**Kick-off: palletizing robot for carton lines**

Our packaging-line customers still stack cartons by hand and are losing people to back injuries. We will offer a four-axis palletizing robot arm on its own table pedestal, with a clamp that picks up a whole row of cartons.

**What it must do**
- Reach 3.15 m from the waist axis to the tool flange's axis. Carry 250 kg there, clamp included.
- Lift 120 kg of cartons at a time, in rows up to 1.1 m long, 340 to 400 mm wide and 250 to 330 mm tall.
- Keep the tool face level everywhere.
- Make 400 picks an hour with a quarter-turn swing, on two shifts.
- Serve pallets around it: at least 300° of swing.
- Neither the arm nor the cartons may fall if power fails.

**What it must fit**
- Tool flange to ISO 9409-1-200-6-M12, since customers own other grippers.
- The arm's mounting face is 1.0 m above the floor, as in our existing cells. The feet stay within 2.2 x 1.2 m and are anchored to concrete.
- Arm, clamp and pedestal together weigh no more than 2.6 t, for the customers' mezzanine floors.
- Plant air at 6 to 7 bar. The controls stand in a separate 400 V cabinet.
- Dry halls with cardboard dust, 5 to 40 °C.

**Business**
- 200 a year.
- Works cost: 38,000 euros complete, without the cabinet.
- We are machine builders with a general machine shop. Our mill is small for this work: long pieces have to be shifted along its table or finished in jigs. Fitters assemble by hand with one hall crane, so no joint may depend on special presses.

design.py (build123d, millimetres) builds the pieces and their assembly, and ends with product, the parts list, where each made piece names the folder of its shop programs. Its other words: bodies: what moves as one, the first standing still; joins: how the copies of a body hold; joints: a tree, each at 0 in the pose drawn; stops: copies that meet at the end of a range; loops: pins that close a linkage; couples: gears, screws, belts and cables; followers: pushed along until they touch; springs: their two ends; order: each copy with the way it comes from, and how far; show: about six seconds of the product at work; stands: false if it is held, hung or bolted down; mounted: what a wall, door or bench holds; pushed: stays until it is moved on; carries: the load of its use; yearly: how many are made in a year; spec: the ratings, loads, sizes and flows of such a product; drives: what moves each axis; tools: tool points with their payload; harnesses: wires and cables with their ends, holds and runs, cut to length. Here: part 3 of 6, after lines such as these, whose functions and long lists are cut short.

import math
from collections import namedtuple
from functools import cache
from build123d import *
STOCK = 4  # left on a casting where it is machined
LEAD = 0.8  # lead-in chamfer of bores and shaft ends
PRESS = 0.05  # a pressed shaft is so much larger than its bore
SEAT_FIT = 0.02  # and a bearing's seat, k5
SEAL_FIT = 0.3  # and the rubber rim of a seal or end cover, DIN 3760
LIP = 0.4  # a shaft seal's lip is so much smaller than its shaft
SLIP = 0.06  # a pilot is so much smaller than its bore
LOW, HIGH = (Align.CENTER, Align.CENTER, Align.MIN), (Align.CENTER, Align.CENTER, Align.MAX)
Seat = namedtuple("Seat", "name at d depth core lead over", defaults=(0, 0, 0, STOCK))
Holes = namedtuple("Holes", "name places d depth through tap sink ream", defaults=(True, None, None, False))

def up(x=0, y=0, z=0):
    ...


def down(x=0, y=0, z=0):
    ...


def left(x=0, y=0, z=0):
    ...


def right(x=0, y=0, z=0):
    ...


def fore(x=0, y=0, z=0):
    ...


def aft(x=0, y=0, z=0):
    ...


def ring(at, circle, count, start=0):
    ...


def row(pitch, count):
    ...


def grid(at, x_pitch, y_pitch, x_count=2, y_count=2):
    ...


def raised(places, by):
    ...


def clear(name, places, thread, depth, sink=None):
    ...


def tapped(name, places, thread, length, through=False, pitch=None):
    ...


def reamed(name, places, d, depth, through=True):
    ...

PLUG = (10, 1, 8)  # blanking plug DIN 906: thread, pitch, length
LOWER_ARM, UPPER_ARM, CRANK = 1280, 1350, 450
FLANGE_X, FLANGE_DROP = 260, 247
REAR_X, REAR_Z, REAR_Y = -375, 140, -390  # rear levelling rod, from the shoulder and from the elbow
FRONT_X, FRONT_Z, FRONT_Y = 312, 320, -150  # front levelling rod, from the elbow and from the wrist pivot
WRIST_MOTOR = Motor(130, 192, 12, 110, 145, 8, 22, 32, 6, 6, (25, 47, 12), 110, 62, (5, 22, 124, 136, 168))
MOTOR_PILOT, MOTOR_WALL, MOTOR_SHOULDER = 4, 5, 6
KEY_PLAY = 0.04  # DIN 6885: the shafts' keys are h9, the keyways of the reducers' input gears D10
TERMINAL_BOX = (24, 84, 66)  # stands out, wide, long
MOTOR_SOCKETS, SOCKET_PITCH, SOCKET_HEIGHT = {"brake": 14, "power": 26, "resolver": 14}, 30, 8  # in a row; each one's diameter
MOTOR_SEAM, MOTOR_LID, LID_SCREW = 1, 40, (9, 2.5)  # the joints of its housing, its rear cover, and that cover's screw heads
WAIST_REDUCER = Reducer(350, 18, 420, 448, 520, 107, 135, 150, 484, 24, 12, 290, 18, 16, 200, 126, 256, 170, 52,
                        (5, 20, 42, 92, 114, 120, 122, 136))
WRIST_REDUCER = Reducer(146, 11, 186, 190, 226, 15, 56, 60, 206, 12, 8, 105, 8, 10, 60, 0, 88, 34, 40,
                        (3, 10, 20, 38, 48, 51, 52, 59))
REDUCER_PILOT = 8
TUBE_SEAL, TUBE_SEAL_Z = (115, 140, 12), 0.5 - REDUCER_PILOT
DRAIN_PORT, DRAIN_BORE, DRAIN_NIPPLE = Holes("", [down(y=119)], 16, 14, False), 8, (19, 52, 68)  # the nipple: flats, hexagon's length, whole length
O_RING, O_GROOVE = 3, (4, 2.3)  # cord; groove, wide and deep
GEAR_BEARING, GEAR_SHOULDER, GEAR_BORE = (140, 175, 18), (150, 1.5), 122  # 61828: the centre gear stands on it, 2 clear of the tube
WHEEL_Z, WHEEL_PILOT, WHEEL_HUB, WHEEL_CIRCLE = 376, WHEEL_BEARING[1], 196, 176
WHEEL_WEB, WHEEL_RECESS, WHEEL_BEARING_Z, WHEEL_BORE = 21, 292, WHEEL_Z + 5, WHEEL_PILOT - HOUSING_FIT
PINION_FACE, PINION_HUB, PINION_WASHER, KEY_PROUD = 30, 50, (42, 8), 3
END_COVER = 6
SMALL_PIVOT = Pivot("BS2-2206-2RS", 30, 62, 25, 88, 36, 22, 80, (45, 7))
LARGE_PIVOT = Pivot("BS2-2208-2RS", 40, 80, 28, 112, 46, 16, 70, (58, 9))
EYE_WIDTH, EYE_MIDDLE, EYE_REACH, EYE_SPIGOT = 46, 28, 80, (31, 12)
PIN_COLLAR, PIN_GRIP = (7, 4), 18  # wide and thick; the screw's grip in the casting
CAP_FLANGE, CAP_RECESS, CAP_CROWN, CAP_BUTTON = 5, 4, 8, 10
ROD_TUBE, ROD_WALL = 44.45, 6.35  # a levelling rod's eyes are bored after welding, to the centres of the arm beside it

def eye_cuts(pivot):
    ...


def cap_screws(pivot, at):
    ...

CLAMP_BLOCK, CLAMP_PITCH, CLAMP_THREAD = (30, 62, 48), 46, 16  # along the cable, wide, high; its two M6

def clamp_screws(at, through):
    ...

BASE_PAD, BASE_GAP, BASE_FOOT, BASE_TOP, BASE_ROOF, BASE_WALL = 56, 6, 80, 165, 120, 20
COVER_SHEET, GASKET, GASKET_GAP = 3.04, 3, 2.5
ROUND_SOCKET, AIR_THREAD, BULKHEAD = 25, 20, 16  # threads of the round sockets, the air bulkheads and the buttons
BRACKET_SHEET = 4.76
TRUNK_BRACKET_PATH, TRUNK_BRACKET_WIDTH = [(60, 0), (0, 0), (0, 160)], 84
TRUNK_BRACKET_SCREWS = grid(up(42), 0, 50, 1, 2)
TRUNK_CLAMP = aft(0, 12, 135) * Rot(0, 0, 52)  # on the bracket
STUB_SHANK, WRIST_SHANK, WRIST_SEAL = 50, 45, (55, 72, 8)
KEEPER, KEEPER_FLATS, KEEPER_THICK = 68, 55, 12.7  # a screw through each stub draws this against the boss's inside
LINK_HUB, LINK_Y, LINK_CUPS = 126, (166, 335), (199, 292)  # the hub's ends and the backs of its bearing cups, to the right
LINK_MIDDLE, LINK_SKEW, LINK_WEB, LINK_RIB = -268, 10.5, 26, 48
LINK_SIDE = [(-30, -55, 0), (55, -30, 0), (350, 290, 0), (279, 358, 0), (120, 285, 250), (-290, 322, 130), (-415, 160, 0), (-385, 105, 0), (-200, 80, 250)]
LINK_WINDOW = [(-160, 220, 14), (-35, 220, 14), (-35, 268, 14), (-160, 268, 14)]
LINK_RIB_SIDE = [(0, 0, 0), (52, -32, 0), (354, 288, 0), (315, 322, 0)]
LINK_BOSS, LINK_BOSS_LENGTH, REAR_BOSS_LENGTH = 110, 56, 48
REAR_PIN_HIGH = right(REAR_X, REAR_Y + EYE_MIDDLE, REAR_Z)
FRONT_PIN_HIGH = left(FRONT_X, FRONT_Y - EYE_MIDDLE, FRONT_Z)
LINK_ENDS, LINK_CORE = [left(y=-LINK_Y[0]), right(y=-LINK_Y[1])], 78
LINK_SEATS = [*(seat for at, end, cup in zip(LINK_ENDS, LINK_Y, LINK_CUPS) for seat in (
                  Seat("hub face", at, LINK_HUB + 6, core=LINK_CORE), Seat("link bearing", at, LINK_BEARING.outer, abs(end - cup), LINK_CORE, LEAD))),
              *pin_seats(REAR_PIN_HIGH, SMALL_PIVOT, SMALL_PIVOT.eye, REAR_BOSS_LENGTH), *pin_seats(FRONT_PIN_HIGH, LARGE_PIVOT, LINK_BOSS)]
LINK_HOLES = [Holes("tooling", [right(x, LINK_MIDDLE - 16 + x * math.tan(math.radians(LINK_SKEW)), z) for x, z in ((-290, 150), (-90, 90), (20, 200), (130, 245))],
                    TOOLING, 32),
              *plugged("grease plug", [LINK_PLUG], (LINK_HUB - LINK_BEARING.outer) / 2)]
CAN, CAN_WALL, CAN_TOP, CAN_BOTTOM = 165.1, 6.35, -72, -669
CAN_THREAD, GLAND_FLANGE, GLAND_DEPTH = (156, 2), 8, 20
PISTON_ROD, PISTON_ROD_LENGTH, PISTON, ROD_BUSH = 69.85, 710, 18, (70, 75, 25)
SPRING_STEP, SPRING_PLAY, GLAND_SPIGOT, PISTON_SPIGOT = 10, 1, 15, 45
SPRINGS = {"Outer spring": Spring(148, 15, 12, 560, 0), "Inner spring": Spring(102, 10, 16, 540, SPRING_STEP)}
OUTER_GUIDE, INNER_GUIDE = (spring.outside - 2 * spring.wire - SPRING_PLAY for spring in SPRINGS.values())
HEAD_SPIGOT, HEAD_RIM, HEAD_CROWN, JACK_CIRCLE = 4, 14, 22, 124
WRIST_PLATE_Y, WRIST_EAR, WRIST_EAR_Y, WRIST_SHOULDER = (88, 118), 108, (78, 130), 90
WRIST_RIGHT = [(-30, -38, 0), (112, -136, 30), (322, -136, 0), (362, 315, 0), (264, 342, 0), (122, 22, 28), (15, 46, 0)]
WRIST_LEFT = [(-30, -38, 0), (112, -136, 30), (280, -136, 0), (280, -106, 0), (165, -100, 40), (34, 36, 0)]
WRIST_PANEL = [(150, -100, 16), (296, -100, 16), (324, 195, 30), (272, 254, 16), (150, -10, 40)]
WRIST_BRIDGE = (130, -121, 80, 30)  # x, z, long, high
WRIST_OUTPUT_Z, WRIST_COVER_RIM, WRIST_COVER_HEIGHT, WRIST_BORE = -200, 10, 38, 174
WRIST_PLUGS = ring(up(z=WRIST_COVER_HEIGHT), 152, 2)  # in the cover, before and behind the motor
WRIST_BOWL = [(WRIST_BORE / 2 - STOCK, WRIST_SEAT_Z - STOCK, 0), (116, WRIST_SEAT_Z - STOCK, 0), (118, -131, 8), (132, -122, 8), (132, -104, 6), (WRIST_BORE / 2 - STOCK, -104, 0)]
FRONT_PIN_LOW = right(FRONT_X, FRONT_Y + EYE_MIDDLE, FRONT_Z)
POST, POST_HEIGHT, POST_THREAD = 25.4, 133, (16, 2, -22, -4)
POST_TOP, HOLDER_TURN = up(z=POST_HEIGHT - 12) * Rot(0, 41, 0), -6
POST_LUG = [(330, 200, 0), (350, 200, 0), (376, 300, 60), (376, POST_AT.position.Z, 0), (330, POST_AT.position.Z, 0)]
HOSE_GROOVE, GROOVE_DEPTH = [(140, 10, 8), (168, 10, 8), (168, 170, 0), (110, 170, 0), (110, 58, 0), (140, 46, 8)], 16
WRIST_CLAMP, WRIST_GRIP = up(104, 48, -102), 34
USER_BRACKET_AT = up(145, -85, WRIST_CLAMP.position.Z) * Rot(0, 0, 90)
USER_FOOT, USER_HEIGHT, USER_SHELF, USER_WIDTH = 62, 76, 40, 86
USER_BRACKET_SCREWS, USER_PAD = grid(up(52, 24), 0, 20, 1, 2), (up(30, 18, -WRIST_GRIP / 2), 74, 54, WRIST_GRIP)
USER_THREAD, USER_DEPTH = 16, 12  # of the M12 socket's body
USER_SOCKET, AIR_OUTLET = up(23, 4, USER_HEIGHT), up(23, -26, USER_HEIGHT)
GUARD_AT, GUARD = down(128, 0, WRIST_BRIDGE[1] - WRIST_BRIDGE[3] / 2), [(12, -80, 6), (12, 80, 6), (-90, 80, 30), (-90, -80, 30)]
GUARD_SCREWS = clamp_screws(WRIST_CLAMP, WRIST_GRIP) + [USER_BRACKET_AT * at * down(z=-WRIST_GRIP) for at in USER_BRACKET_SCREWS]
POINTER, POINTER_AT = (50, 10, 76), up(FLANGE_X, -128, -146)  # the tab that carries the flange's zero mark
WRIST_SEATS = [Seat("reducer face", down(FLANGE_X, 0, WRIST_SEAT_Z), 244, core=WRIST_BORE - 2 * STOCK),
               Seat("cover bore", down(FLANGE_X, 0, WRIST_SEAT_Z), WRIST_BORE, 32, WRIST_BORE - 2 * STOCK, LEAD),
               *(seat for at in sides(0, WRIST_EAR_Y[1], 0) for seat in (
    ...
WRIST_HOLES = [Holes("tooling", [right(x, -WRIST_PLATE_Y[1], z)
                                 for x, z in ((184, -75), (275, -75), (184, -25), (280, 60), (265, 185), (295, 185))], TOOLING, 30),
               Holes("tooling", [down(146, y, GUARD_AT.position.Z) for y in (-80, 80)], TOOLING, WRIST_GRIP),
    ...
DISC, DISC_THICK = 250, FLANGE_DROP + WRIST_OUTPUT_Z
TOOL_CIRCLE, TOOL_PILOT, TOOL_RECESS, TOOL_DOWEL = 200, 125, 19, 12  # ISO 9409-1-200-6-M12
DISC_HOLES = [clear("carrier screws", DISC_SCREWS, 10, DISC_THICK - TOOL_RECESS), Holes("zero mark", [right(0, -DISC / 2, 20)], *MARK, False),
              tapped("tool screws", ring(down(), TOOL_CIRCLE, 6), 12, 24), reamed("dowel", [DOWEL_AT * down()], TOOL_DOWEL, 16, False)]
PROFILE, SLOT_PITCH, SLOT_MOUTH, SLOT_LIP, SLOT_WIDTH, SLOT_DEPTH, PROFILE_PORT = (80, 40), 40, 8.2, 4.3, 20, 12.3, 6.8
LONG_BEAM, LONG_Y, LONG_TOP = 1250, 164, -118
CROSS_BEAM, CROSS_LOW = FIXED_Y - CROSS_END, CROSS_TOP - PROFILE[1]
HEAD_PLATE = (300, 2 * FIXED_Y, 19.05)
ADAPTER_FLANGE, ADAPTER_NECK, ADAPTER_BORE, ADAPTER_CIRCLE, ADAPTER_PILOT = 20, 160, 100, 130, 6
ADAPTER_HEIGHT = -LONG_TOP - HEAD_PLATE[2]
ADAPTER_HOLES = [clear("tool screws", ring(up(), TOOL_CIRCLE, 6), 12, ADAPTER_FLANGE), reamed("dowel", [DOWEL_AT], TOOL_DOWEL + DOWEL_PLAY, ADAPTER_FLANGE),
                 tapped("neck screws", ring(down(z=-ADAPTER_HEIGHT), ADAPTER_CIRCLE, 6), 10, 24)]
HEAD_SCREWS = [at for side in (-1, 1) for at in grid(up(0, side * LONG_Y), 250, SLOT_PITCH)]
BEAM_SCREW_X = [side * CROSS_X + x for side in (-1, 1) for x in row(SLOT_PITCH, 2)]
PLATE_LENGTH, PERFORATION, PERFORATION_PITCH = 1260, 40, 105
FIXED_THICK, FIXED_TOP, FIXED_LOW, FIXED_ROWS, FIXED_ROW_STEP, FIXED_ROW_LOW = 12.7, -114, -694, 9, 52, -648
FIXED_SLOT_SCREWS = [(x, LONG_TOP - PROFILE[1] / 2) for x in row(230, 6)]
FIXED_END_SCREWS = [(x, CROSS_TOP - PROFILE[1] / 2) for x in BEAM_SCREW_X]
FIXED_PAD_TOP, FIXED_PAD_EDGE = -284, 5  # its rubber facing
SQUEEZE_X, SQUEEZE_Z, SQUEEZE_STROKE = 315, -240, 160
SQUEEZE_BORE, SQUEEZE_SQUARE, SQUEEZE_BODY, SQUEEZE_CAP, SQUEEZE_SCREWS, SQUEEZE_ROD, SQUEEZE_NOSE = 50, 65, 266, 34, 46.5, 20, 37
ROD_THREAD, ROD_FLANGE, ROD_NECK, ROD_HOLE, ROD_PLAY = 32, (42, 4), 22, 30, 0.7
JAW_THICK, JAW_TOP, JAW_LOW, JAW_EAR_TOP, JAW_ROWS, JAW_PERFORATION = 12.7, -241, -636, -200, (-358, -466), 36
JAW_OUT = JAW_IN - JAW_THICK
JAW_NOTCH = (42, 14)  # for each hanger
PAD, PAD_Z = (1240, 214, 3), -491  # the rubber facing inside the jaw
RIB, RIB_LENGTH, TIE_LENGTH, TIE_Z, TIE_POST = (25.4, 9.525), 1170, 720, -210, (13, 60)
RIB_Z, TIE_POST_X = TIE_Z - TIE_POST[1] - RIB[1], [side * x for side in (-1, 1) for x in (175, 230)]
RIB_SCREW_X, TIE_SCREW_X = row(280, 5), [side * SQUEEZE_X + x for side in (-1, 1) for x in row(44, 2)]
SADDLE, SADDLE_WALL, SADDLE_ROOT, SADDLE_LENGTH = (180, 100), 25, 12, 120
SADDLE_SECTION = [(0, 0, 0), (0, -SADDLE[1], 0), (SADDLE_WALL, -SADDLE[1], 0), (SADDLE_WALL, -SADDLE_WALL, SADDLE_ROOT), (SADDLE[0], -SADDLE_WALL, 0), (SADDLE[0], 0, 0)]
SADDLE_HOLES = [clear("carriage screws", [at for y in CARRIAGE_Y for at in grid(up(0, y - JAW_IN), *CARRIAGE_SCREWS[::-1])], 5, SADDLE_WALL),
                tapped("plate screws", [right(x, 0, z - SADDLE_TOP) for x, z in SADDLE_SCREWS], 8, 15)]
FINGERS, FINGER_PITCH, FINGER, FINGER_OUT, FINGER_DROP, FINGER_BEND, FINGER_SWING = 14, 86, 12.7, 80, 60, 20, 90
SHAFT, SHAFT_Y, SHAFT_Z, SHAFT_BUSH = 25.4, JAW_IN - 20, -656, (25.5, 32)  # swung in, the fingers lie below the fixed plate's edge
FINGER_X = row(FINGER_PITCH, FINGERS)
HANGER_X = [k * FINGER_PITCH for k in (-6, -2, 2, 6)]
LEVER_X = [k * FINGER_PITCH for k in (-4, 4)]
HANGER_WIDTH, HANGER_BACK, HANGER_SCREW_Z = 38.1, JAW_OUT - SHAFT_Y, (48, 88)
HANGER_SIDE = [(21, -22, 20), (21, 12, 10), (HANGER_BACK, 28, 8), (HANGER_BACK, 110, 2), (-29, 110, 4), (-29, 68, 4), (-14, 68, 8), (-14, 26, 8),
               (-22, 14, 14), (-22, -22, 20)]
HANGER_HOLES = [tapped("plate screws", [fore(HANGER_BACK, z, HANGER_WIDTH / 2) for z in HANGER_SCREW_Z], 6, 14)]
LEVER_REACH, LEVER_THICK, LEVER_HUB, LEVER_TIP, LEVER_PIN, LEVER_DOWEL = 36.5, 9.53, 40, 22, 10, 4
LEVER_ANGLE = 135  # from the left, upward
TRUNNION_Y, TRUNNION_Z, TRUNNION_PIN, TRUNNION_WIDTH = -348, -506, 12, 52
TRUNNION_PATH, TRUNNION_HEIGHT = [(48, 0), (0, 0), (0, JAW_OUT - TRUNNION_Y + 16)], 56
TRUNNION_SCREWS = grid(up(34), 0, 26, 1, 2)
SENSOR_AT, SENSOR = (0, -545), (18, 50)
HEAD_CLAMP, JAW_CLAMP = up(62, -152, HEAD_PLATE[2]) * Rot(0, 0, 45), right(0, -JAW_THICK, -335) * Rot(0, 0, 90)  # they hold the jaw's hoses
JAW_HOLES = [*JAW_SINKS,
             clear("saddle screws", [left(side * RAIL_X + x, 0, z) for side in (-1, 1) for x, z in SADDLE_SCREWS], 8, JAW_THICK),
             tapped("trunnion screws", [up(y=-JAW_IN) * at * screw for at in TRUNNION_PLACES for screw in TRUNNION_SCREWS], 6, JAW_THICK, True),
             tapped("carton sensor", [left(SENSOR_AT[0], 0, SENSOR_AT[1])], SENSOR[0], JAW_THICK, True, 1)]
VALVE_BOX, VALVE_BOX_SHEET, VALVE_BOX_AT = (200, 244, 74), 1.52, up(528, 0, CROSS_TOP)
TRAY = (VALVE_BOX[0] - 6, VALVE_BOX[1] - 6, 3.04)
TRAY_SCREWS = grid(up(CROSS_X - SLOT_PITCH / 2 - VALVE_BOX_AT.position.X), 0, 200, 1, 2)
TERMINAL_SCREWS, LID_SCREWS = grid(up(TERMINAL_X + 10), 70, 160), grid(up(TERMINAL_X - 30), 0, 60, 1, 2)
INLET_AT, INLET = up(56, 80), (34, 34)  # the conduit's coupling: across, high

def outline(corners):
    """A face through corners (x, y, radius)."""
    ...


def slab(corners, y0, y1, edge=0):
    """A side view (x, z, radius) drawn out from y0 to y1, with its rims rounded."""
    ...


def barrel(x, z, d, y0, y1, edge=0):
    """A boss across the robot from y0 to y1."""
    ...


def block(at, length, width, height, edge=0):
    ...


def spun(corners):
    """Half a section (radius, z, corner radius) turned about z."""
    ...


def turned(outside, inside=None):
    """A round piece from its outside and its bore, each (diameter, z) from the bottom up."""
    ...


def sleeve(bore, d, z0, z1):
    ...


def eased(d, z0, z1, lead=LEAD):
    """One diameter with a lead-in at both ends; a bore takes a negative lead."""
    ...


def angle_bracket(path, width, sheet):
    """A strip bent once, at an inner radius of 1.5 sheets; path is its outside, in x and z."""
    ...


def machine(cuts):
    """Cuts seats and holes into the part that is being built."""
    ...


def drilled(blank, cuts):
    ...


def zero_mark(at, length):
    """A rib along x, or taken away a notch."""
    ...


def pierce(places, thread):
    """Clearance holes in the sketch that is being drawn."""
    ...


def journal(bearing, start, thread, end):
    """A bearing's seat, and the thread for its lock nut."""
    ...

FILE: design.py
KEEPER_HOLES = [tapped("retaining screw", [up(z=KEEPER_THICK)], 12, KEEPER_THICK, True)]


@cache
def make_stub_keeper():
    with BuildPart() as keeper:
        with BuildSketch():
            Circle(KEEPER / 2)
            Rectangle(KEEPER_FLATS, 2 * KEEPER, mode=Mode.INTERSECT)
        extrude(amount=KEEPER_THICK)
        machine(KEEPER_HOLES)
    return keeper.part


def link_casting():
    skew = up(y=LINK_MIDDLE) * Rot(0, 0, LINK_SKEW)
    with BuildPart() as link:
        with Locations(skew):
            add(slab(LINK_SIDE, -LINK_WEB / 2, LINK_WEB / 2, 8))
            add(slab(LINK_WINDOW, -LINK_WEB, LINK_WEB), mode=Mode.SUBTRACT)
            add(slab(LINK_RIB_SIDE, -LINK_WEB / 2 - 6, LINK_RIB - LINK_WEB / 2 - 6, 12))
        add(barrel(0, 0, LINK_HUB, -LINK_Y[1] - STOCK, STOCK - LINK_Y[0], 7))
        y = FRONT_PIN_HIGH.position.Y
        add(barrel(FRONT_X, FRONT_Z, LINK_BOSS, y - LINK_BOSS_LENGTH, y + STOCK, 7))
        y = REAR_PIN_HIGH.position.Y
        add(barrel(REAR_X, REAR_Z, SMALL_PIVOT.eye, y - STOCK, y + REAR_BOSS_LENGTH, 7))
        add(barrel(0, 0, LINK_CORE, -2 * LINK_Y[1], 0), mode=Mode.SUBTRACT)
    return link.part


def make_link():
    with BuildPart() as link:
        add(link_casting())
        machine(LINK_SEATS + LINK_HOLES)
    return link.part


EYE_NECK = [(ROD_TUBE - 6, 0), (ROD_TUBE - 6, EYE_REACH - 18), (ROD_TUBE, EYE_REACH - 8), (ROD_TUBE, EYE_REACH),
            (EYE_SPIGOT[0], EYE_REACH), (EYE_SPIGOT[0], EYE_REACH + EYE_SPIGOT[1] - 2), (EYE_SPIGOT[0] - 4, EYE_REACH + EYE_SPIGOT[1])]


def eye_casting(pivot, neck=EYE_NECK):
    with BuildPart() as eye:
        Cylinder(pivot.eye / 2, EYE_WIDTH + 2 * STOCK)
        fillet(eye.edges().filter_by(GeomType.CIRCLE), 5)
        with Locations(fore()):
            add(turned(neck))
        Cylinder(pivot.outer / 2 - 7, 2 * EYE_WIDTH, mode=Mode.SUBTRACT)
    return eye.part


def rod_eye(pivot):
    with BuildPart() as eye:
        add(eye_casting(pivot))
        machine(eye_cuts(pivot))
    return eye.part


def pin_thread(pivot):
    face = EYE_MIDDLE + pivot.width / 2
    return pivot.bore, 1.5, face + pivot.nut[1] + 2, face - 2


def pin_outside(pivot):
    seat, (_, _, end, thread) = EYE_MIDDLE - pivot.width / 2, pin_thread(pivot)
    collar, shoulder = pivot.shank + 2 * PIN_COLLAR[0], pivot.bore + 7
    return [(pivot.shank - 2 * LEAD, 1 - pivot.socket), (pivot.shank + PRESS, 3 - pivot.socket), (pivot.shank + PRESS, 0),
            (collar, 0), (collar, PIN_COLLAR[1]), (shoulder, 2 * PIN_COLLAR[1]), (shoulder, seat),
            *journal(pivot, seat, thread, end)]


def pin_holes(pivot):
    end = pin_thread(pivot)[2]
    return [clear("pin screw", [up(z=end)], 12, end + pivot.socket - 1, (20, end + pivot.socket + PIN_GRIP - pivot.screw))]


def cap_outlines(pivot):
    """The cap lies on the eye at z = 0; its spigot holds the bearing's outer ring, and the nut turns in its recess."""
    spigot, room = (pivot.width - EYE_WIDTH) / 2, pivot.outer - 8
    return ([(pivot.outer - 2, spigot), (pivot.outer - 0.1, spigot + 1), (pivot.outer - 0.1, 0), (pivot.eye - 3, 0), (pivot.eye - 3, CAP_FLANGE - 1),
             (pivot.eye - 5, CAP_FLANGE), (pivot.outer - 2, CAP_FLANGE), (pivot.outer - 4, CAP_CROWN), (pivot.bore + 4, CAP_CROWN), (pivot.bore + 2, CAP_BUTTON)],
            [(room, spigot), (room, CAP_RECESS - 2), (room - 4, CAP_RECESS), (0, CAP_RECESS), (0, CAP_BUTTON)])


def cap_holes(pivot):
    return [clear("cap screws", cap_screws(pivot, up(z=CAP_FLANGE)), 5, CAP_FLANGE)]


def eye_cap(pivot):
    with BuildPart() as cap:
        add(turned(*cap_outlines(pivot)))
        machine(cap_holes(pivot))
    return cap.part


@cache
def make_small_eye():
    return rod_eye(SMALL_PIVOT)


@cache
def make_large_eye():
    return rod_eye(LARGE_PIVOT)


@cache
def make_small_pin():
    return drilled(turned(pin_outside(SMALL_PIVOT)), pin_holes(SMALL_PIVOT))


@cache
def make_large_pin():
    return drilled(turned(pin_outside(LARGE_PIVOT)), pin_holes(LARGE_PIVOT))


@cache
def make_small_cap():
    return eye_cap(SMALL_PIVOT)

@cache
def make_large_cap():
    return eye_cap(LARGE_PIVOT)


def make_rear_rod():
    return sleeve(ROD_TUBE - 2 * ROD_WALL, ROD_TUBE, EYE_REACH, LOWER_ARM - EYE_REACH)


def make_front_rod():
    return sleeve(ROD_TUBE - 2 * ROD_WALL, ROD_TUBE, EYE_REACH, UPPER_ARM - EYE_REACH)


# ================================================================ balancer

CAN_BORE = CAN - 2 * CAN_WALL
CAN_INSIDE = [(CAN_THREAD[0], CAN_BOTTOM), (CAN_THREAD[0], CAN_BOTTOM + GLAND_DEPTH + 2), (CAN_THREAD[0] - 2, CAN_BOTTOM + GLAND_DEPTH + 2),
              (CAN_THREAD[0] - 2, CAN_BOTTOM + GLAND_DEPTH + 8), (CAN_BORE, CAN_BOTTOM + GLAND_DEPTH + 10), (CAN_BORE, CAN_TOP)]
# The head is cast with its eye, and drawn as the eyes are: the can lies along x. Its spigot backs the butt weld.
CAN_HEAD = [(ROD_TUBE - 6, 0), (ROD_TUBE - 6, -CAN_TOP - HEAD_CROWN - 2), (JACK_CIRCLE - 40, -CAN_TOP - HEAD_CROWN + 3), (JACK_CIRCLE - 20, -CAN_TOP - HEAD_RIM),
            (CAN - 9, -CAN_TOP - HEAD_RIM), (CAN - 1, 4 - CAN_TOP - HEAD_RIM), (CAN - 1, -CAN_TOP - 4), (CAN_BORE + 3, -CAN_TOP), (CAN_BORE - 1, -CAN_TOP),
            (CAN_BORE - 2, HEAD_SPIGOT - CAN_TOP)]
HEAD_GATE = up(-CAN_TOP - HEAD_RIM / 2, 0, CAN / 2)  # a flat for the sprue
# For fitting and removal two screws go in here and hold the piston down against the springs, 1.3 kN
CAN_HEAD_HOLES = [tapped("jacking screws", ring(aft(-CAN_TOP - HEAD_RIM), JACK_CIRCLE, 2), PLUG[0], HEAD_RIM + HEAD_SPIGOT, True, PLUG[1])]
GLAND_STEP = GLAND_DEPTH + SPRING_STEP
GLAND = ([(CAN - 9, -GLAND_FLANGE), (CAN - 1, 4 - GLAND_FLANGE), (CAN - 1, 0), (CAN_THREAD[0], 0), (CAN_THREAD[0], GLAND_DEPTH - 1.5),
          (CAN_THREAD[0] - 3, GLAND_DEPTH), (OUTER_GUIDE, GLAND_DEPTH), (OUTER_GUIDE, GLAND_STEP - 2), (OUTER_GUIDE - 4, GLAND_STEP),
          (INNER_GUIDE, GLAND_STEP), (INNER_GUIDE, GLAND_STEP + GLAND_SPIGOT - 3), (INNER_GUIDE - 2, GLAND_STEP + GLAND_SPIGOT)],
         [(ROD_BUSH[0] + 2, -GLAND_FLANGE), (ROD_BUSH[0] + 2, GLAND_DEPTH - ROD_BUSH[2]), (ROD_BUSH[1], GLAND_DEPTH - ROD_BUSH[2]),
          (ROD_BUSH[1], GLAND_DEPTH), (ROD_BUSH[1] + 0.5, GLAND_DEPTH + 1), (ROD_BUSH[1] + 0.5, GLAND_STEP + GLAND_SPIGOT)])
GLAND_HOLES = [Holes("pin spanner", ring(down(z=-GLAND_FLANGE), 120, 2), 10, 10, False)]
GLAND_THREAD, CAN_NUT_THREAD = (*CAN_THREAD, GLAND_DEPTH, 3), (*CAN_THREAD, CAN_BOTTOM, CAN_BOTTOM + GLAND_DEPTH + 2)
PISTON_Z = EYE_REACH + PISTON_ROD_LENGTH
PISTON_LOW, PISTON_BORE = -SPRING_STEP - PISTON_SPIGOT, ROD_BUSH[0]
PISTON_OUTLINES = ([(INNER_GUIDE - 4, PISTON_LOW), (INNER_GUIDE, PISTON_LOW + 6), (INNER_GUIDE, -SPRING_STEP), (OUTER_GUIDE - 4, -SPRING_STEP),
                    (OUTER_GUIDE, 2 - SPRING_STEP), (OUTER_GUIDE, 0), *eased(CAN_BORE - 0.4, 0, PISTON)],
                   [(PISTON_BORE + 2 * LEAD, PISTON_LOW), (PISTON_BORE, PISTON_LOW + LEAD), (PISTON_BORE, 0), (0, 0), (0, PISTON)])
PISTON_HOLES = [clear("piston screw", [up(z=PISTON)], 20, PISTON)]
PISTON_ROD_HOLES = [Holes("eye socket", [down(z=EYE_REACH)], EYE_SPIGOT[0] + 1, EYE_SPIGOT[1] + 1, False), tapped("piston screw", [up(z=PISTON_Z)], 20, 36)]


def make_balancer_can():
    return turned([(CAN, CAN_BOTTOM), (CAN, CAN_TOP)], CAN_INSIDE)


def can_head_casting():
    with BuildPart() as head:
        add(eye_casting(SMALL_PIVOT, CAN_HEAD))
        with Locations(HEAD_GATE):
            Box(HEAD_RIM, HEAD_RIM, 2 * STOCK, align=HIGH)
    return head.part


def make_can_head():
    return drilled(can_head_casting(), eye_cuts(SMALL_PIVOT) + CAN_HEAD_HOLES)


def make_can_gland():
    with BuildPart() as gland:
        add(turned(*GLAND))
        machine(GLAND_HOLES)
    return gland.part


def make_piston():
    return drilled(turned(*PISTON_OUTLINES), PISTON_HOLES)


def make_piston_rod():
    with BuildPart() as rod:
        with Locations(up(z=EYE_REACH)):
            Cylinder(PISTON_ROD / 2, PISTON_ROD_LENGTH, align=LOW)
        machine(PISTON_ROD_HOLES)
        socket = PISTON_ROD_HOLES[0]
        with Locations(up(z=EYE_REACH + socket.depth)):  # the drill's point
            Cone(socket.d / 2, 0, socket.d / 2 / math.tan(math.radians(59)), align=LOW, mode=Mode.SUBTRACT)
    return rod.part


def coil(name):
    spring = SPRINGS[name]
    return sleeve(spring.outside - 2 * spring.wire, spring.outside, 0, SPRING_FITTED - 2 * spring.step)


def make_outer_spring():
    return coil("Outer spring")


def make_inner_spring():
    return coil("Inner spring")


# ================================================================ wrist

def wrist_casting():
    inner, outer = WRIST_PLATE_Y
    with BuildPart() as wrist:
        add(slab(WRIST_RIGHT, -inner, -outer, 9))
        add(slab(WRIST_PANEL, 6 - outer, -2 * outer, 5), mode=Mode.SUBTRACT)
        add(slab(WRIST_LEFT, inner, outer, 9))
        add(block(up(WRIST_BRIDGE[0], 0, WRIST_BRIDGE[1]), WRIST_BRIDGE[2], inner + outer, WRIST_BRIDGE[3], 5))
        add(block(WRIST_CLAMP * up(z=-WRIST_GRIP / 2), CLAMP_BLOCK[0] + 6, CLAMP_BLOCK[1] + 8, WRIST_GRIP, 2))
        add(block(USER_BRACKET_AT * USER_PAD[0], *USER_PAD[1:], 2))
        add(slab(HOSE_GROOVE, 1 - inner, -inner - GROOVE_DEPTH), mode=Mode.SUBTRACT)
        add(slab(POST_LUG, -inner - 2, -outer - 3, 3))
        with Locations(up(FLANGE_X)):
            add(spun(WRIST_BOWL))
        add(block(POINTER_AT, *POINTER, 2))
        add(zero_mark(POINTER_AT * right(0, -POINTER[1] / 2, -POINTER[2] / 2) * Rot(0, 0, 90), 50), mode=Mode.SUBTRACT)
        for side in (-1, 1):
            add(barrel(0, 0, WRIST_EAR, side * WRIST_EAR_Y[0], side * (WRIST_EAR_Y[1] + STOCK), 7))
        add(barrel(FRONT_X, FRONT_Z, LARGE_PIVOT.eye, -inner, FRONT_PIN_LOW.position.Y - STOCK, 6))
        add(barrel(0, 0, WRIST_SEAL[1] - 2 * STOCK, -2 * outer, 2 * outer), mode=Mode.SUBTRACT)
    return wrist.part


def make_wrist_housing():
    with BuildPart() as wrist:
        add(wrist_casting())
        machine(WRIST_SEATS + WRIST_HOLES)
    return wrist.part


WRIST_COVER = ([(WRIST_REDUCER.flange - 2, 0), (WRIST_REDUCER.flange, 1), (WRIST_REDUCER.flange, WRIST_COVER_RIM), (WRIST_BORE - SLIP, WRIST_COVER_RIM),
                (WRIST_BORE - SLIP, WRIST_COVER_HEIGHT - 1), (WRIST_BORE - 2, WRIST_COVER_HEIGHT)],
               [(WRIST_REDUCER.case + 2 * LEAD, 0), (WRIST_REDUCER.case, LEAD), (WRIST_REDUCER.case, 4), (WRIST_MOTOR.pilot, 4),
                (WRIST_MOTOR.pilot, WRIST_COVER_HEIGHT - LEAD), (WRIST_MOTOR.pilot + 2 * LEAD, WRIST_COVER_HEIGHT)])
WRIST_COVER_HOLES = [clear("reducer screws", ring(down(), WRIST_REDUCER.circle, WRIST_REDUCER.count), 8, WRIST_COVER_RIM),
                     tapped("motor screws", ring(up(z=WRIST_COVER_HEIGHT), WRIST_MOTOR.circle, 4, 45), 8, 16),
                     tapped("oil plugs", WRIST_PLUGS, 10, 10, pitch=1), Holes("oil ways", WRIST_PLUGS, 8, WRIST_COVER_HEIGHT - 4)]


def make_wrist_cover():
    with BuildPart() as cover:
        add(turned(*WRIST_COVER))
        machine(WRIST_COVER_HOLES)
    return cover.part


DISC_OUTLINES = ([(DISC - 3, 0), (DISC, 1.5), (DISC, 26), (DISC - 6, 29), (DISC - 6, DISC_THICK - 4), (DISC - 14, DISC_THICK)],
                 [(TOOL_PILOT + 2 * LEAD, 0), (TOOL_PILOT, LEAD), (TOOL_PILOT, TOOL_RECESS), (WRIST_REDUCER.pilot, TOOL_RECESS),
                  (WRIST_REDUCER.pilot, DISC_THICK - LEAD), (WRIST_REDUCER.pilot + 2 * LEAD, DISC_THICK)])


def make_turning_disc():
    with BuildPart() as disc:
        add(turned(*DISC_OUTLINES))
        machine(DISC_HOLES)
    return disc.part


POST_OUTSIDE = [(13, POST_THREAD[2]), (16, POST_THREAD[2] + 1.5), (16, 0), *eased(POST, 0, POST_HEIGHT, 0.5)]
POST_SEAT = [Seat("holder face", POST_TOP, POST + 16, over=20), tapped("conduit holder", [POST_TOP], 6, 13)]
POST_HOLES = [Holes("tommy bar", [fore(POST / 2, 0, POST_HEIGHT / 2)], 6, POST)]


def make_conduit_post():
    with BuildPart() as post:
        add(turned(POST_OUTSIDE))
        machine(POST_SEAT + POST_HOLES)
    return post.part


def make_cable_guard():
    with BuildPart() as guard:
        with BuildSketch():
            add(outline(GUARD))
            pierce([GUARD_AT.inverse() * at for at in GUARD_SCREWS], 6)
        extrude(amount=COVER_SHEET)
    return guard.part


USER_BRACKET_HOLES = [clear("guard screws", raised(USER_BRACKET_SCREWS, COVER_SHEET), 6, COVER_SHEET),
                      Holes("socket", [USER_SOCKET], USER_THREAD + 0.5, COVER_SHEET), Holes("air outlet", [AIR_OUTLET], AIR_THREAD + 0.5, COVER_SHEET)]


def make_user_bracket():
    sheet, under = COVER_SHEET, USER_HEIGHT - COVER_SHEET
    with BuildPart() as bracket:
        add(slab([(USER_FOOT, 0, 0), (USER_FOOT, sheet, 0), (sheet, sheet, 1.5 * sheet), (sheet, under, 1.5 * sheet), (USER_SHELF, under, 0),
                  (USER_SHELF, USER_HEIGHT, 0), (0, USER_HEIGHT, 2.5 * sheet), (0, 0, 2.5 * sheet)], -USER_WIDTH / 2, USER_WIDTH / 2))
        machine(USER_BRACKET_HOLES)
    return bracket.part


TRUNK_BRACKET_HOLES = [clear("frame screws", raised(TRUNK_BRACKET_SCREWS, BRACKET_SHEET), 8, BRACKET_SHEET),
                       clear("clamp screws", clamp_screws(TRUNK_CLAMP, BRACKET_SHEET), 6, BRACKET_SHEET)]


def make_trunk_bracket():
    with BuildPart() as bracket:
        add(angle_bracket(TRUNK_BRACKET_PATH, TRUNK_BRACKET_WIDTH, BRACKET_SHEET))
        machine(TRUNK_BRACKET_HOLES)
    return bracket.part


# ================================================================ carton clamp

ADAPTER = ([(ADAPTER_NECK - 2, -ADAPTER_HEIGHT), (ADAPTER_NECK, 1 - ADAPTER_HEIGHT), (ADAPTER_NECK, -ADAPTER_FLANGE - 5),
            (ADAPTER_NECK + 10, -ADAPTER_FLANGE), (DISC - 2, -ADAPTER_FLANGE), (DISC, 1 - ADAPTER_FLANGE), (DISC, -1), (DISC - 2, 0),
            (TOOL_PILOT - SLIP, 0), (TOOL_PILOT - SLIP, ADAPTER_PILOT - 1), (TOOL_PILOT - 2, ADAPTER_PILOT)],
           eased(ADAPTER_BORE, -ADAPTER_HEIGHT, ADAPTER_PILOT, -LEAD))


def make_flange_adapter():
    with BuildPart() as adapter:
        add(turned(*ADAPTER))
        machine(ADAPTER_HOLES)
    return adapter.part


HEAD_PLATE_HOLES = [clear("neck screws", ring(up(z=HEAD_PLATE[2]), ADAPTER_CIRCLE, 6), 10, HEAD_PLATE[2]),
                    clear("beam screws", raised(HEAD_SCREWS, HEAD_PLATE[2]), 8, HEAD_PLATE[2]),
                    clear("hose clamp", clamp_screws(HEAD_CLAMP, HEAD_PLATE[2]), 6, HEAD_PLATE[2], (11, 13))]


def make_head_plate():
    with BuildPart() as plate:
        with BuildSketch():
            RectangleRounded(HEAD_PLATE[0], HEAD_PLATE[1] - 4, 12)
            Circle(ADAPTER_BORE / 2, mode=Mode.SUBTRACT)
            with PolarLocations(TOOL_CIRCLE / 2, 6):  # the tool screws and their key pass here
                Circle(11, mode=Mode.SUBTRACT)
        extrude(amount=HEAD_PLATE[2])
        machine(HEAD_PLATE_HOLES)
    return plate.part


@cache
def profile_section():
    """Aluminium profile 40 x 80, slot 8."""
    wide, high = PROFILE
    half = [(SLOT_MOUTH / 2, 1), (SLOT_MOUTH / 2, -SLOT_LIP), (SLOT_WIDTH / 2, -SLOT_LIP), (SLOT_WIDTH / 2, -7), (5, -SLOT_DEPTH)]
    mouths = [up(x, side * high / 2) * Rot(0, 0, 90 - 90 * side) for x in row(SLOT_PITCH, 2) for side in (-1, 1)]
    mouths += [up(side * wide / 2) * Rot(0, 0, -90 * side) for side in (-1, 1)]
    with BuildSketch() as section:
        RectangleRounded(wide, high, 4)
        with Locations(*mouths):
            Polygon(*[(-x, y) for x, y in half], *half[::-1], align=None, mode=Mode.SUBTRACT)
        with GridLocations(SLOT_PITCH, 0, 2, 1):
            Circle(PROFILE_PORT / 2, mode=Mode.SUBTRACT)
        RectangleRounded(14, high - 9, 2, mode=Mode.SUBTRACT)
    return section.sketch


LONG_BEAM_HOLES = [clear("beam screws", [up(x, 0, PROFILE[1] / 2) for x in BEAM_SCREW_X], 8, PROFILE[1])]
CROSS_BEAM_HOLES = [tapped("plate screws", [fore(CROSS_BEAM / 2, y) for y in row(SLOT_PITCH, 2)], 8, 22)]


def beam(length, holes):
    with BuildPart() as bar:
        with BuildSketch(Plane.YZ):
            add(profile_section())
        extrude(amount=length / 2, both=True)
        machine(holes)
    return bar.part


@cache
def make_long_beam():
    return beam(LONG_BEAM, LONG_BEAM_HOLES)


@cache
def make_cross_beam():
    return beam(CROSS_BEAM, CROSS_BEAM_HOLES)


FIXED_PERFORATIONS = [(x, FIXED_ROW_LOW + k * FIXED_ROW_STEP) for k in range(FIXED_ROWS) for x in row(PERFORATION_PITCH, 12 - k % 2)]


def make_fixed_plate():
    with BuildPart() as plate:
        with BuildSketch(Plane.XZ):
            with Locations((0, (FIXED_TOP + FIXED_LOW) / 2)):
                RectangleRounded(PLATE_LENGTH, FIXED_TOP - FIXED_LOW, 6)
            with Locations(*FIXED_PERFORATIONS):
                Circle(PERFORATION / 2, mode=Mode.SUBTRACT)
            pierce([up(x, z) for x, z in FIXED_SLOT_SCREWS + FIXED_END_SCREWS], 8)
            pierce([at for side in (-1, 1) for at in grid(up(side * SQUEEZE_X, SQUEEZE_Z), SQUEEZE_SCREWS, SQUEEZE_SCREWS)], 8)
        extrude(amount=-FIXED_THICK)
    return plate.part


def make_fixed_pad():
    low = FIXED_LOW + FIXED_PAD_EDGE
    with BuildPart() as pad:
        with BuildSketch(Plane.XZ):
            with Locations((0, (FIXED_PAD_TOP + low) / 2)):
                RectangleRounded(PLATE_LENGTH - 2 * FIXED_PAD_EDGE, FIXED_PAD_TOP - low, 6)
            with Locations(*FIXED_PERFORATIONS):
                Circle(PERFORATION / 2 + 1, mode=Mode.SUBTRACT)
        extrude(amount=PAD[2])
    return pad.part


def make_jaw_plate():
    half = [(PLATE_LENGTH / 2, JAW_LOW, 4), (PLATE_LENGTH / 2, JAW_TOP, 4), (SQUEEZE_X + 95, JAW_TOP, 8), (SQUEEZE_X + 45, JAW_EAR_TOP, 8),
            (SQUEEZE_X - 45, JAW_EAR_TOP, 8), (SQUEEZE_X - 45, JAW_TOP, 8)]
    with BuildPart() as plate:
        with BuildSketch(Plane.XZ):
            add(outline(half + [(-x, z, r) for x, z, r in half[::-1]]))
            with Locations(*[(x, z) for z in JAW_ROWS for x in row(PERFORATION_PITCH, 12)]):
                Circle(JAW_PERFORATION / 2, mode=Mode.SUBTRACT)
            with Locations(*[(side * SQUEEZE_X, SQUEEZE_Z) for side in (-1, 1)]):
                Circle(ROD_HOLE / 2, mode=Mode.SUBTRACT)
            with Locations(*[(x, JAW_LOW) for x in HANGER_X]):
                RectangleRounded(JAW_NOTCH[0], 2 * JAW_NOTCH[1], 2, mode=Mode.SUBTRACT)
        extrude(amount=JAW_THICK)
        machine(JAW_HOLES)
    return plate.part


def make_jaw_pad():
    with BuildPart() as pad:
        with BuildSketch(Plane.XZ):
            with Locations((0, PAD_Z)):
                RectangleRounded(*PAD[:2], 10)
            with Locations(*[(x, JAW_ROWS[1]) for x in row(PERFORATION_PITCH, 12)], SENSOR_AT):
                Circle(JAW_PERFORATION / 2 + 1, mode=Mode.SUBTRACT)
            pierce([up(x, SHAFT_Z + HANGER_SCREW_Z[1]) for x in HANGER_X], 12)  # the hanger screws' heads pass
        extrude(amount=-PAD[2])
    return pad.part


ROD_COLLAR_LENGTH = ROD_FLANGE[1] + (JAW_THICK + ROD_PLAY) / 2
ROD_COLLAR = [*eased(ROD_FLANGE[0], 0, ROD_FLANGE[1], 0.5), (ROD_NECK, ROD_FLANGE[1]), (ROD_NECK, ROD_COLLAR_LENGTH)], eased(16.2, 0, ROD_COLLAR_LENGTH, -0.3)


@cache
def make_rod_collar():
    return turned(*ROD_COLLAR)


def bar_holes(screws):
    return [tapped("plate screws", [left(x, RIB[0] / 2) for x in screws], 5, 12), clear("posts", [up(x, 0, RIB[1] / 2) for x in TIE_POST_X], 6, RIB[1])]


def flat_bar(length, screws):
    with BuildPart() as bar:
        Box(length, *RIB)
        machine(bar_holes(screws))
    return bar.part


def make_jaw_rib():
    return flat_bar(RIB_LENGTH, RIB_SCREW_X)


def make_tie_bar():
    return flat_bar(TIE_LENGTH, TIE_SCREW_X)


@cache
def make_saddle():
    with BuildPart() as saddle:
        with BuildSketch(Plane.YZ):
            add(outline(SADDLE_SECTION))
        extrude(amount=SADDLE_LENGTH / 2, both=True)
        machine(SADDLE_HOLES)
    return saddle.part


HANGER_SEATS = [Seat("bush bore", up(z=HANGER_WIDTH), SHAFT_BUSH[1], HANGER_WIDTH + 1, 0, LEAD, 0)]


@cache
def make_shaft_hanger():
    with BuildPart() as hanger:
        with BuildSketch():
            add(outline(HANGER_SIDE))
        extrude(amount=HANGER_WIDTH)
        machine(HANGER_SEATS + HANGER_HOLES)
    return hanger.part


LEVER_PLACES = [fore(x) * Rot(0, 0, LEVER_ANGLE) for x in LEVER_X]  # on the finger shaft
SHAFT_HOLES = [Holes("fingers", [right(x, -SHAFT / 2) for x in FINGER_X], FINGER + 0.1, SHAFT),
               tapped("finger screws", [up(x, 0, SHAFT / 2) for x in FINGER_X], 6, SHAFT / 2 - 4, True),
               reamed("lever pins", [at * left(y=SHAFT / 2) for at in LEVER_PLACES], LEVER_DOWEL, SHAFT)]
LEVER_HOLES = [reamed("clevis pin", [up(LEVER_REACH, 0, LEVER_THICK / 2)], LEVER_PIN, LEVER_THICK), reamed("cross pin", [left(y=LEVER_HUB / 2)], LEVER_DOWEL, LEVER_HUB)]


def make_finger_shaft():
    with BuildPart() as shaft:
        with Locations(fore()):
            Cylinder(SHAFT / 2, PLATE_LENGTH)
        machine(SHAFT_HOLES)
    return shaft.part


@cache
def make_finger():
    with BuildPart() as finger:
        with BuildLine(Plane.YZ) as path:
            FilletPolyline((SHAFT / 2, 0), (-FINGER_OUT, 0), (-FINGER_OUT, -FINGER_DROP), radius=FINGER_BEND)
        with BuildSketch(Plane(left(y=SHAFT / 2))):
            Circle(FINGER / 2)
        sweep(path=path.line)
    return finger.part


@cache
def make_finger_lever():
    with BuildPart() as lever:
        with BuildSketch():
            Circle(LEVER_HUB / 2)
            with Locations((LEVER_REACH / 2, 0)):
                SlotCenterToCenter(LEVER_REACH, LEVER_TIP)
            Circle(SHAFT / 2 + 0.1, mode=Mode.SUBTRACT)
        extrude(amount=LEVER_THICK / 2, both=True)
        machine(LEVER_HOLES)
    return lever.part


TRUNNION_HOLES = [clear("plate screws", raised(TRUNNION_SCREWS, BRACKET_SHEET), 6, BRACKET_SHEET),
                  reamed("trunnion", [aft(0, 0, JAW_OUT - TRUNNION_Y)], TRUNNION_PIN, BRACKET_SHEET)]


@cache
def make_trunnion_bracket():
    with BuildPart() as bracket:
        add(angle_bracket(TRUNNION_PATH, TRUNNION_HEIGHT, BRACKET_SHEET))
        machine(TRUNNION_HOLES)
    return bracket.part


def make_valve_tray():
    with BuildPart() as tray:
        with BuildSketch():
            RectangleRounded(*TRAY[:2], 4)
            pierce(TRAY_SCREWS, 8)
            pierce(TERMINAL_SCREWS, 5)
        extrude(amount=TRAY[2])
    return tray.part


def make_valve_hood():
    """Top, front and two sides from one sheet; the hoses leave by the open back."""
    (length, width, height), sheet = VALVE_BOX, VALVE_BOX_SHEET
    corner = 2.5 * sheet
    fold = [(2 * corner, 0), (0, 0), (0, height)]
    with BuildPart() as hood:
        with BuildSketch(Plane.XY.offset(height)):
            with Locations((-corner / 2, 0)):
                Rectangle(length - corner, width - 2 * corner)
            pierce(LID_SCREWS, 5)
            with Locations(INLET_AT):
                Circle(INLET[0] / 2 + 1, mode=Mode.SUBTRACT)
        extrude(amount=-sheet)
        with Locations(down(length / 2, 0, height) * Rot(0, 0, 180)):
            add(angle_bracket(fold, width - 2 * corner - 1, sheet))
        with Locations(*[down(-corner / 2 - 0.25, side * width / 2, height) * Rot(0, 0, 90 * side) for side in (-1, 1)]):
            add(angle_bracket(fold, length - corner - 0.5, sheet))
    return hood.part


# ================================================================ bought: servo motors

def motor_section(motor, square, cut):
    with BuildSketch() as section:
        Rectangle(square, square)
        chamfer(section.vertices(), cut)
        fillet(section.vertices(), motor.square / 12)
    return section.sketch


def o_ring_groove(bore, z):
    wide, deep = O_GROOVE
    return sleeve(bore, bore + 2 * wide, z - deep, z + deep)


def motor_sockets(motor):
    """The mouths of the motor's sockets: under the terminal box of a side motor, toward the flange on the wrist's."""
    out, _, long = TERMINAL_BOX
    if motor is WRIST_MOTOR:
        middle = down(motor.square / 2 + out - 2, 0, motor.length - long - SOCKET_HEIGHT) * Rot(0, 0, 90)
    else:
        middle = fore(motor.square / 2 + SOCKET_HEIGHT + 6, 0, motor.length - long / 2)
    return dict(zip(MOTOR_SOCKETS, grid(middle, SOCKET_PITCH, 0, len(MOTOR_SOCKETS), 1)))


def motor_seam(motor, z):
    with BuildPart() as seam:
        with BuildSketch(Plane.XY.offset(z)):
            Rectangle(motor.square, motor.square)
            add(motor_section(motor, motor.square - 4 - 2 * MOTOR_SEAM, motor.square / 5), mode=Mode.SUBTRACT)
        extrude(amount=MOTOR_SEAM)
    return seam.part


@cache
def make_motor_housing(motor):
    front, stator, wall, brake, _ = motor.stack
    shaft, race, width = motor.bearing
    out, wide, long = TERMINAL_BOX
    proud = out + 14 if motor is WRIST_MOTOR else 6
    with BuildPart() as housing:
        extrude(motor_section(motor, motor.square - 4, motor.square / 5), motor.length)
        fillet(housing.edges().group_by(Axis.Z)[-1], 4)
        for z in (2 * motor.flange, motor.length - MOTOR_LID):
            add(motor_seam(motor, z), mode=Mode.SUBTRACT)
        with Locations(*grid(up(z=motor.length), 0.55 * motor.square, 0.8 * motor.square)):
            Cylinder(LID_SCREW[0] / 2, LID_SCREW[1], align=LOW)
        with Locations(*ring(up(z=motor.flange), motor.circle, 4, 45)):
            Cylinder(motor.screw, motor.length - long - motor.flange, align=LOW, mode=Mode.SUBTRACT)
            Cylinder(0.85 * motor.screw, motor.length, align=LOW, mode=Mode.SUBTRACT)
        extrude(motor_section(motor, motor.square, motor.square / 12), motor.flange)
        add(block(up(motor.square / 2 + proud / 2 - 5, 0, motor.length - long / 2 - 1), proud + 10, wide, long - 2, 4))
        if motor is WRIST_MOTOR:  # the screws of its terminal box
            with Locations(*grid(fore(motor.square / 2 + proud, 0, motor.length - long / 2 - 1), wide - 20, long - 22)):
                Cylinder(LID_SCREW[0] / 2, LID_SCREW[1], align=LOW)
        for name, mouth in motor_sockets(motor).items():
            with Locations(mouth):
                Cylinder(MOTOR_SOCKETS[name] / 2, SOCKET_HEIGHT + 2, align=HIGH)
        add(turned(eased(motor.pilot - SLIP, -MOTOR_PILOT, 2)))
        end = motor.length - MOTOR_WALL
        add(turned([(shaft + 1, -MOTOR_PILOT), (shaft + 1, front), (race, front), (race, front + width), (motor.stator, front + width + 2), (motor.stator, wall),
                    (race, wall), (race, brake), (motor.stator, brake), (motor.stator, end)]), mode=Mode.SUBTRACT)
        add(o_ring_groove(round(motor.pilot) + 6, 0), mode=Mode.SUBTRACT)
        machine([clear("", ring(up(z=motor.flange), motor.circle, 4, 45), motor.screw, motor.flange)])
    return housing.part


@cache
def make_motor_stator(motor):
    _, low, wall, _, _ = motor.stack
    high, head, bore = wall - 4, motor.square / 9, motor.rotor + 2
    with BuildPart() as stator:
        add(sleeve(bore, motor.stator, low + head, high - head))
        with Locations(*ring(up(z=low), bore, 12)):
            Box(12, 4, motor.length, align=LOW, mode=Mode.SUBTRACT)
        add(spun([(bore / 2 + 8, low, 5), (motor.stator / 2 - 4, low, 5), (motor.stator / 2 - 4, high, 5), (bore / 2 + 8, high, 5)]))
    return stator.part


def tip_hole(motor):
    return Holes("", [down(z=-motor.reach)], motor.tip, 2 * motor.tip, False)


@cache
def make_motor_rotor(motor):
    front, low, wall, _, _ = motor.stack
    (journal, _, width), head, end = motor.bearing, motor.square / 9, motor.length - MOTOR_WALL - 2
    journal, seat = journal - SLIP, motor.shaft - SEAT_FIT
    with BuildPart() as rotor:
        add(turned([(motor.shaft - 2, -motor.reach), (seat, 1 - motor.reach), (seat, -MOTOR_SHOULDER), (journal, -MOTOR_SHOULDER), (journal, front + width + 0.1),
                    (journal + 8, front + width + 0.1), (journal + 8, low + head), (motor.rotor, low + head), (motor.rotor, wall - 4 - head),
                    (journal + 8, wall - 4 - head), (journal + 8, wall - 0.1), (journal, wall - 0.1), (journal, end)]))
        with Locations(up(z=2 - motor.reach)):
            Box(motor.shaft / 2 + KEY_PROUD, motor.key - KEY_PLAY, motor.reach - 12, align=(Align.MIN, Align.CENTER, Align.MIN))
        machine([tip_hole(motor)])
    return rotor.part


@cache
def make_motor_brake(motor):
    low, high, d = motor.stack[3], motor.stack[4] - 4, motor.stator - 8
    return turned([(d, low), (d, high - 14), (d - 30, high - 14), (d - 30, high - 6), (d, high - 6), (d, high)],
                  [(motor.bearing[0] + 0.4, low), (motor.bearing[0] + 0.4, high)])


@cache
def make_resolver(motor):
    return sleeve(motor.bearing[0] + 1, motor.bearing[1], motor.stack[4], motor.length - MOTOR_WALL)


# ================================================================ bought: cycloidal reducers

def crank_places(unit, z=0, start=0):
    return [up(*at.position) for at in ring(up(z=z), unit.cranks, 3, start)]


def crank_journal(unit):
    return min(unit.cranks / 5, (unit.carrier - unit.cranks) / 3)


@cache
def make_reducer_case(unit):
    start, _, discs, second, _, _, _, _ = unit.stack
    bore, ring_bore, step = unit.carrier + 2 * unit.race, unit.carrier + unit.race, min(discs, unit.seat - 6)
    with BuildPart() as case:
        add(turned([(unit.nose - 2, start), (unit.nose, start + 1), (unit.nose, step), (unit.case - SLIP, step + 3), (unit.case - SLIP, unit.seat),
                    (unit.flange, unit.seat), (unit.flange, unit.top), (unit.case - SLIP, unit.top), (unit.case - SLIP, unit.length - 1), (unit.case - 2, unit.length)],
                   [(bore, start), (bore, discs), (ring_bore, discs), (ring_bore, second), (bore, second), (bore, unit.length)]))
        with Locations(*ring(up(z=discs + 1), ring_bore, unit.pins)):
            Cylinder(unit.race / 4, second - discs - 2, align=LOW)
        add(o_ring_groove(unit.case + 2, unit.top) if unit is not WRIST_REDUCER else o_ring_groove(bore + 6, unit.length), mode=Mode.SUBTRACT)
        machine([clear("", ring(up(z=unit.top), unit.circle, unit.count), unit.screw, unit.top - unit.seat)])
    return case.part


def carrier_holes(unit):
    return Holes("", ring(down(), unit.out_circle, unit.out_count), unit.out_screw, 1.75 * unit.out_screw, False)

@cache
def make_reducer_carrier(unit):
    _, first, discs, second, hold, top, _, _ = unit.stack
    seat, rim, journal = unit.carrier - SLIP, unit.carrier + unit.race / 2, crank_journal(unit)
    with BuildPart() as carrier:
        add(turned([(unit.pilot - 2, -REDUCER_PILOT), (unit.pilot - SLIP, 1 - REDUCER_PILOT), (unit.pilot - SLIP, 0), (rim, 0), (rim, first - 0.05),
                    (seat, first - 0.05), (seat, discs)]))
        add(turned([(seat, second), (seat, hold + 0.05), (rim, hold + 0.05), (rim, top)]))
        with Locations(*crank_places(unit, discs, 60)):
            Cylinder(0.7 * journal, second - discs, align=LOW)
        with Locations(*crank_places(unit, discs - 2)):
            Cylinder(journal / 2, top, align=LOW, mode=Mode.SUBTRACT)
        if unit.bore:
            Cylinder(unit.bore / 2, 3 * top, mode=Mode.SUBTRACT)
            outer, floor = GEAR_BEARING[1], top - GEAR_BEARING[2]
            add(turned([(outer - 12, floor - 2), (outer - 12, floor), (outer, floor), (outer, top)]), mode=Mode.SUBTRACT)
            machine([Seat("", down(z=-REDUCER_PILOT), TUBE_SEAL[1], REDUCER_PILOT + TUBE_SEAL_Z + TUBE_SEAL[2], lead=LEAD), DRAIN_PORT,
                     Holes("", DRAIN_PORT.places, DRAIN_BORE + 2, discs),
                     Holes("", [left(0, rim / 2, first - 4)], 6, rim / 2 - DRAIN_PORT.places[0].position.Y)])
        machine([carrier_holes(unit)])
    return carrier.part


def disc_thick(unit):
    return (unit.stack[3] - unit.stack[2]) / 2 - 2


def disc_places(unit):
    """Two discs, half a turn apart."""
    return [up(way * unit.race / 12, 0, unit.stack[2] + 1 + k * (disc_thick(unit) + 2)) for k, way in enumerate((1, -1))]


@cache
def make_cycloid_disc(unit):
    """Its lobes stand just clear of the pins"""
    lobes, throw, journal = unit.pins - 1, unit.race / 12, crank_journal(unit)
    mean = unit.carrier / 2 + unit.race / 4 - 2 * throw - 0.3
    rim = [Vector(mean + throw * (0, 1, 0, -1)[k % 4], 0).rotate(Axis.Z, 90 * k / lobes) for k in range(4 * lobes + 1)]
    with BuildPart() as disc:
        with BuildSketch():
            add(Face(Wire([Edge.make_three_point_arc(*rim[k:k + 3]) for k in range(0, 4 * lobes, 2)])))
            with Locations(*crank_places(unit)):
                Circle(0.75 * journal, mode=Mode.SUBTRACT)
            with Locations(*crank_places(unit, 0, 60)):
                Circle(0.7 * journal + 2 * throw, mode=Mode.SUBTRACT)
            Circle(max(unit.bore / 2 + 4, unit.sun / 2 - 6), mode=Mode.SUBTRACT)
        extrude(amount=disc_thick(unit))
    return disc.part


def spur(d, z0, z1):
    """A small wheel with straight flanks, its tips at d"""
    teeth = round(d / 3)
    with BuildPart() as wheel:
        with BuildSketch(Plane.XY.offset(z0)):
            Polygon(*[Vector(d / 2 - (0, 0, 4, 4)[k % 4], 0).rotate(Axis.Z, 90 * k / teeth) for k in range(4 * teeth)], align=None)
        extrude(amount=z1 - z0)
    return wheel.part


@cache
def make_crankshaft(unit):
    journal = crank_journal(unit)
    with BuildPart() as shaft:
        add(spur(unit.cranks - unit.sun - 0.2, *unit.stack[6:]))
        add(turned([(journal, unit.stack[2] - 2), (journal, unit.stack[6])]))
        with Locations(*disc_places(unit)):
            Cylinder(0.75 * journal, disc_thick(unit), align=LOW)
    return shaft.part


def gear_screw(unit, motor):
    return clear("", [down(z=unit.stack[5])], motor.tip, motor.reach, (1.75 * motor.tip, motor.tip + 1))


@cache
def make_input_gear(unit, motor, cover):
    end = unit.top + cover - motor.reach
    with BuildPart() as gear:
        add(spur(unit.sun, unit.stack[5] + 0.1, unit.stack[7]))
        add(turned([(unit.sun - 9, unit.stack[7]), (unit.sun, unit.stack[7] + 2), (unit.sun, end + motor.reach - 8)]))
        with BuildSketch(Plane.XY.offset(end)):
            Circle(motor.shaft / 2)
            Rectangle(motor.shaft / 2 + KEY_PROUD + 0.3, motor.key, align=(Align.MIN, Align.CENTER))
        extrude(amount=motor.reach, mode=Mode.SUBTRACT)
        machine([gear_screw(unit, motor)])
    return gear.part


CENTRE_GEAR_HOLES = Holes("", ring(up(z=WHEEL_Z - BASE_TOP), WHEEL_CIRCLE, 6), 8, 16, False)


def make_centre_gear():
    unit, face, top = WAIST_REDUCER, WHEEL_Z - BASE_TOP, WHEEL_BEARING_Z - BASE_TOP
    seat = unit.stack[5] + 0.05
    with BuildPart() as gear:
        add(spur(unit.sun, seat + GEAR_SHOULDER[1], unit.stack[7]))
        add(turned([(GEAR_BEARING[0] - SLIP, seat - GEAR_BEARING[2]), (GEAR_BEARING[0] - SLIP, seat), (GEAR_SHOULDER[0], seat), (GEAR_SHOULDER[0], unit.stack[7])]))
        add(turned([(unit.sun - 10, unit.stack[7]), (unit.sun - 10, face - 24), (WHEEL_HUB, face - 20), (WHEEL_HUB, face), (WHEEL_PILOT - SLIP, face),
                    (WHEEL_PILOT - SLIP, top - 1), (WHEEL_PILOT - 2, top), (WHEEL_PILOT - 10, top), (WHEEL_PILOT - 10, top - 2)]))
        Cylinder(GEAR_BORE / 2, 3 * face, mode=Mode.SUBTRACT)
        machine([CENTRE_GEAR_HOLES])
    return gear.part


# ================================================================ bought: bearings, seals and fasteners

@cache
def make_ball_bearing(bore, outer, width, rings=(0, 1), tight=0):
    """Ring 0 is the inner one, ring 1 the outer. The balls are drawn with the ring that sits tight."""
    section, mean = (outer - bore) / 2, (outer + bore) / 2
    ball = 0.27 * section
    with BuildPart() as bearing:
        if 1 in rings:
            add(sleeve(outer - 0.7 * section, outer, 0, width))
        if 0 in rings:
            add(sleeve(bore, bore + 0.7 * section, 0, width))
        if tight in rings:
            with Locations(*ring(up(z=width / 2), mean, min(round(mean / ball), 24))):
                Sphere(ball, rotation=(0, 0, 90))
        else:
            with Locations(up(z=width / 2)):
                Torus(mean / 2, ball + 0.05, mode=Mode.SUBTRACT)
    return bearing.part


@cache
def make_roller_outer(bore, outer, width):
    section = (outer - bore) / 2
    return turned(eased(outer + SEAT_FIT, 0, width),
                  [(outer - 0.7 * section, 0), (outer - 0.7 * section, 1.5), (outer - section / 2, 1.5),
                   (outer - section / 2, width - 1.5), (outer - 0.7 * section, width - 1.5), (outer - 0.7 * section, width)])


@cache
def make_roller_inner(bore, outer, width):
    section, mean = (outer - bore) / 2, (outer + bore) / 2
    with BuildPart() as bearing:
        add(sleeve(bore, bore + section / 2 + 0.6, 0, width))
        with Locations(*ring(up(z=1.55), mean - 0.08, 14), *ring(up(z=width / 2 + 0.5), mean - 0.08, 14, 180 / 14)):
            Cylinder(section / 4, width / 2 - 2.05, align=LOW)
    return bearing.part


@cache
def make_taper_cup(bearing):
    """Its back lies on z = 0."""
    section = (bearing.outer - bearing.bore) / 2
    return turned(eased(bearing.outer + PRESS, 0, bearing.cup), [(bearing.outer - 0.62 * section, 0), (bearing.outer - 0.24 * section, bearing.cup)])


@cache
def make_taper_cone(bearing):
    section = (bearing.outer - bearing.bore) / 2
    lean, roller = math.atan(0.19 * section / bearing.cup), 0.22 * section
    mean = bearing.outer - 0.43 * section - 2 * roller / math.cos(lean) + 4 * math.tan(lean) - 0.1
    with BuildPart() as cone:
        add(turned([(bearing.bore + 0.6 * section, 2), (bearing.bore + 0.98 * section, bearing.width - 2), (bearing.bore + 0.98 * section, bearing.width)],
                   [(bearing.bore, 2), (bearing.bore, bearing.width)]))
        with Locations(*ring(up(z=bearing.cup / 2 + 2), mean, 18)):
            Cylinder(roller, 0.7 * bearing.cup, rotation=(0, math.degrees(lean), 0))
    return cone.part


@cache
def make_lock_nut(thread, size):
    with BuildPart() as nut:
        add(turned([(size[0] - 6, 0), (size[0], 2), (size[0], size[1])], [(thread, 0), (thread, size[1])]))
        with PolarLocations(size[0] / 2, 4):
            Box(5, 6, 3 * size[1], mode=Mode.SUBTRACT)
    return nut.part


@cache
def make_shaft_seal(shaft, outer, width):
    return turned(eased(outer + SEAL_FIT, 0, width, 0.5), [(shaft + 2, 0), (shaft - LIP, 2), (shaft + 2, 3), (outer - 3, 3), (outer - 3, width)])


@cache
def make_end_cover(d):
    return turned([(d - 1, -END_COVER), (d + SEAL_FIT, 1 - END_COVER), (d + SEAL_FIT, -1), (d - 2, 0)], [(d - 6, -END_COVER), (d - 6, -2), (0, -2), (0, 0)])


@cache
def make_o_ring(bore):
    with BuildPart() as seal:
        Torus((bore + O_RING) / 2, O_RING / 2)
    return seal.part
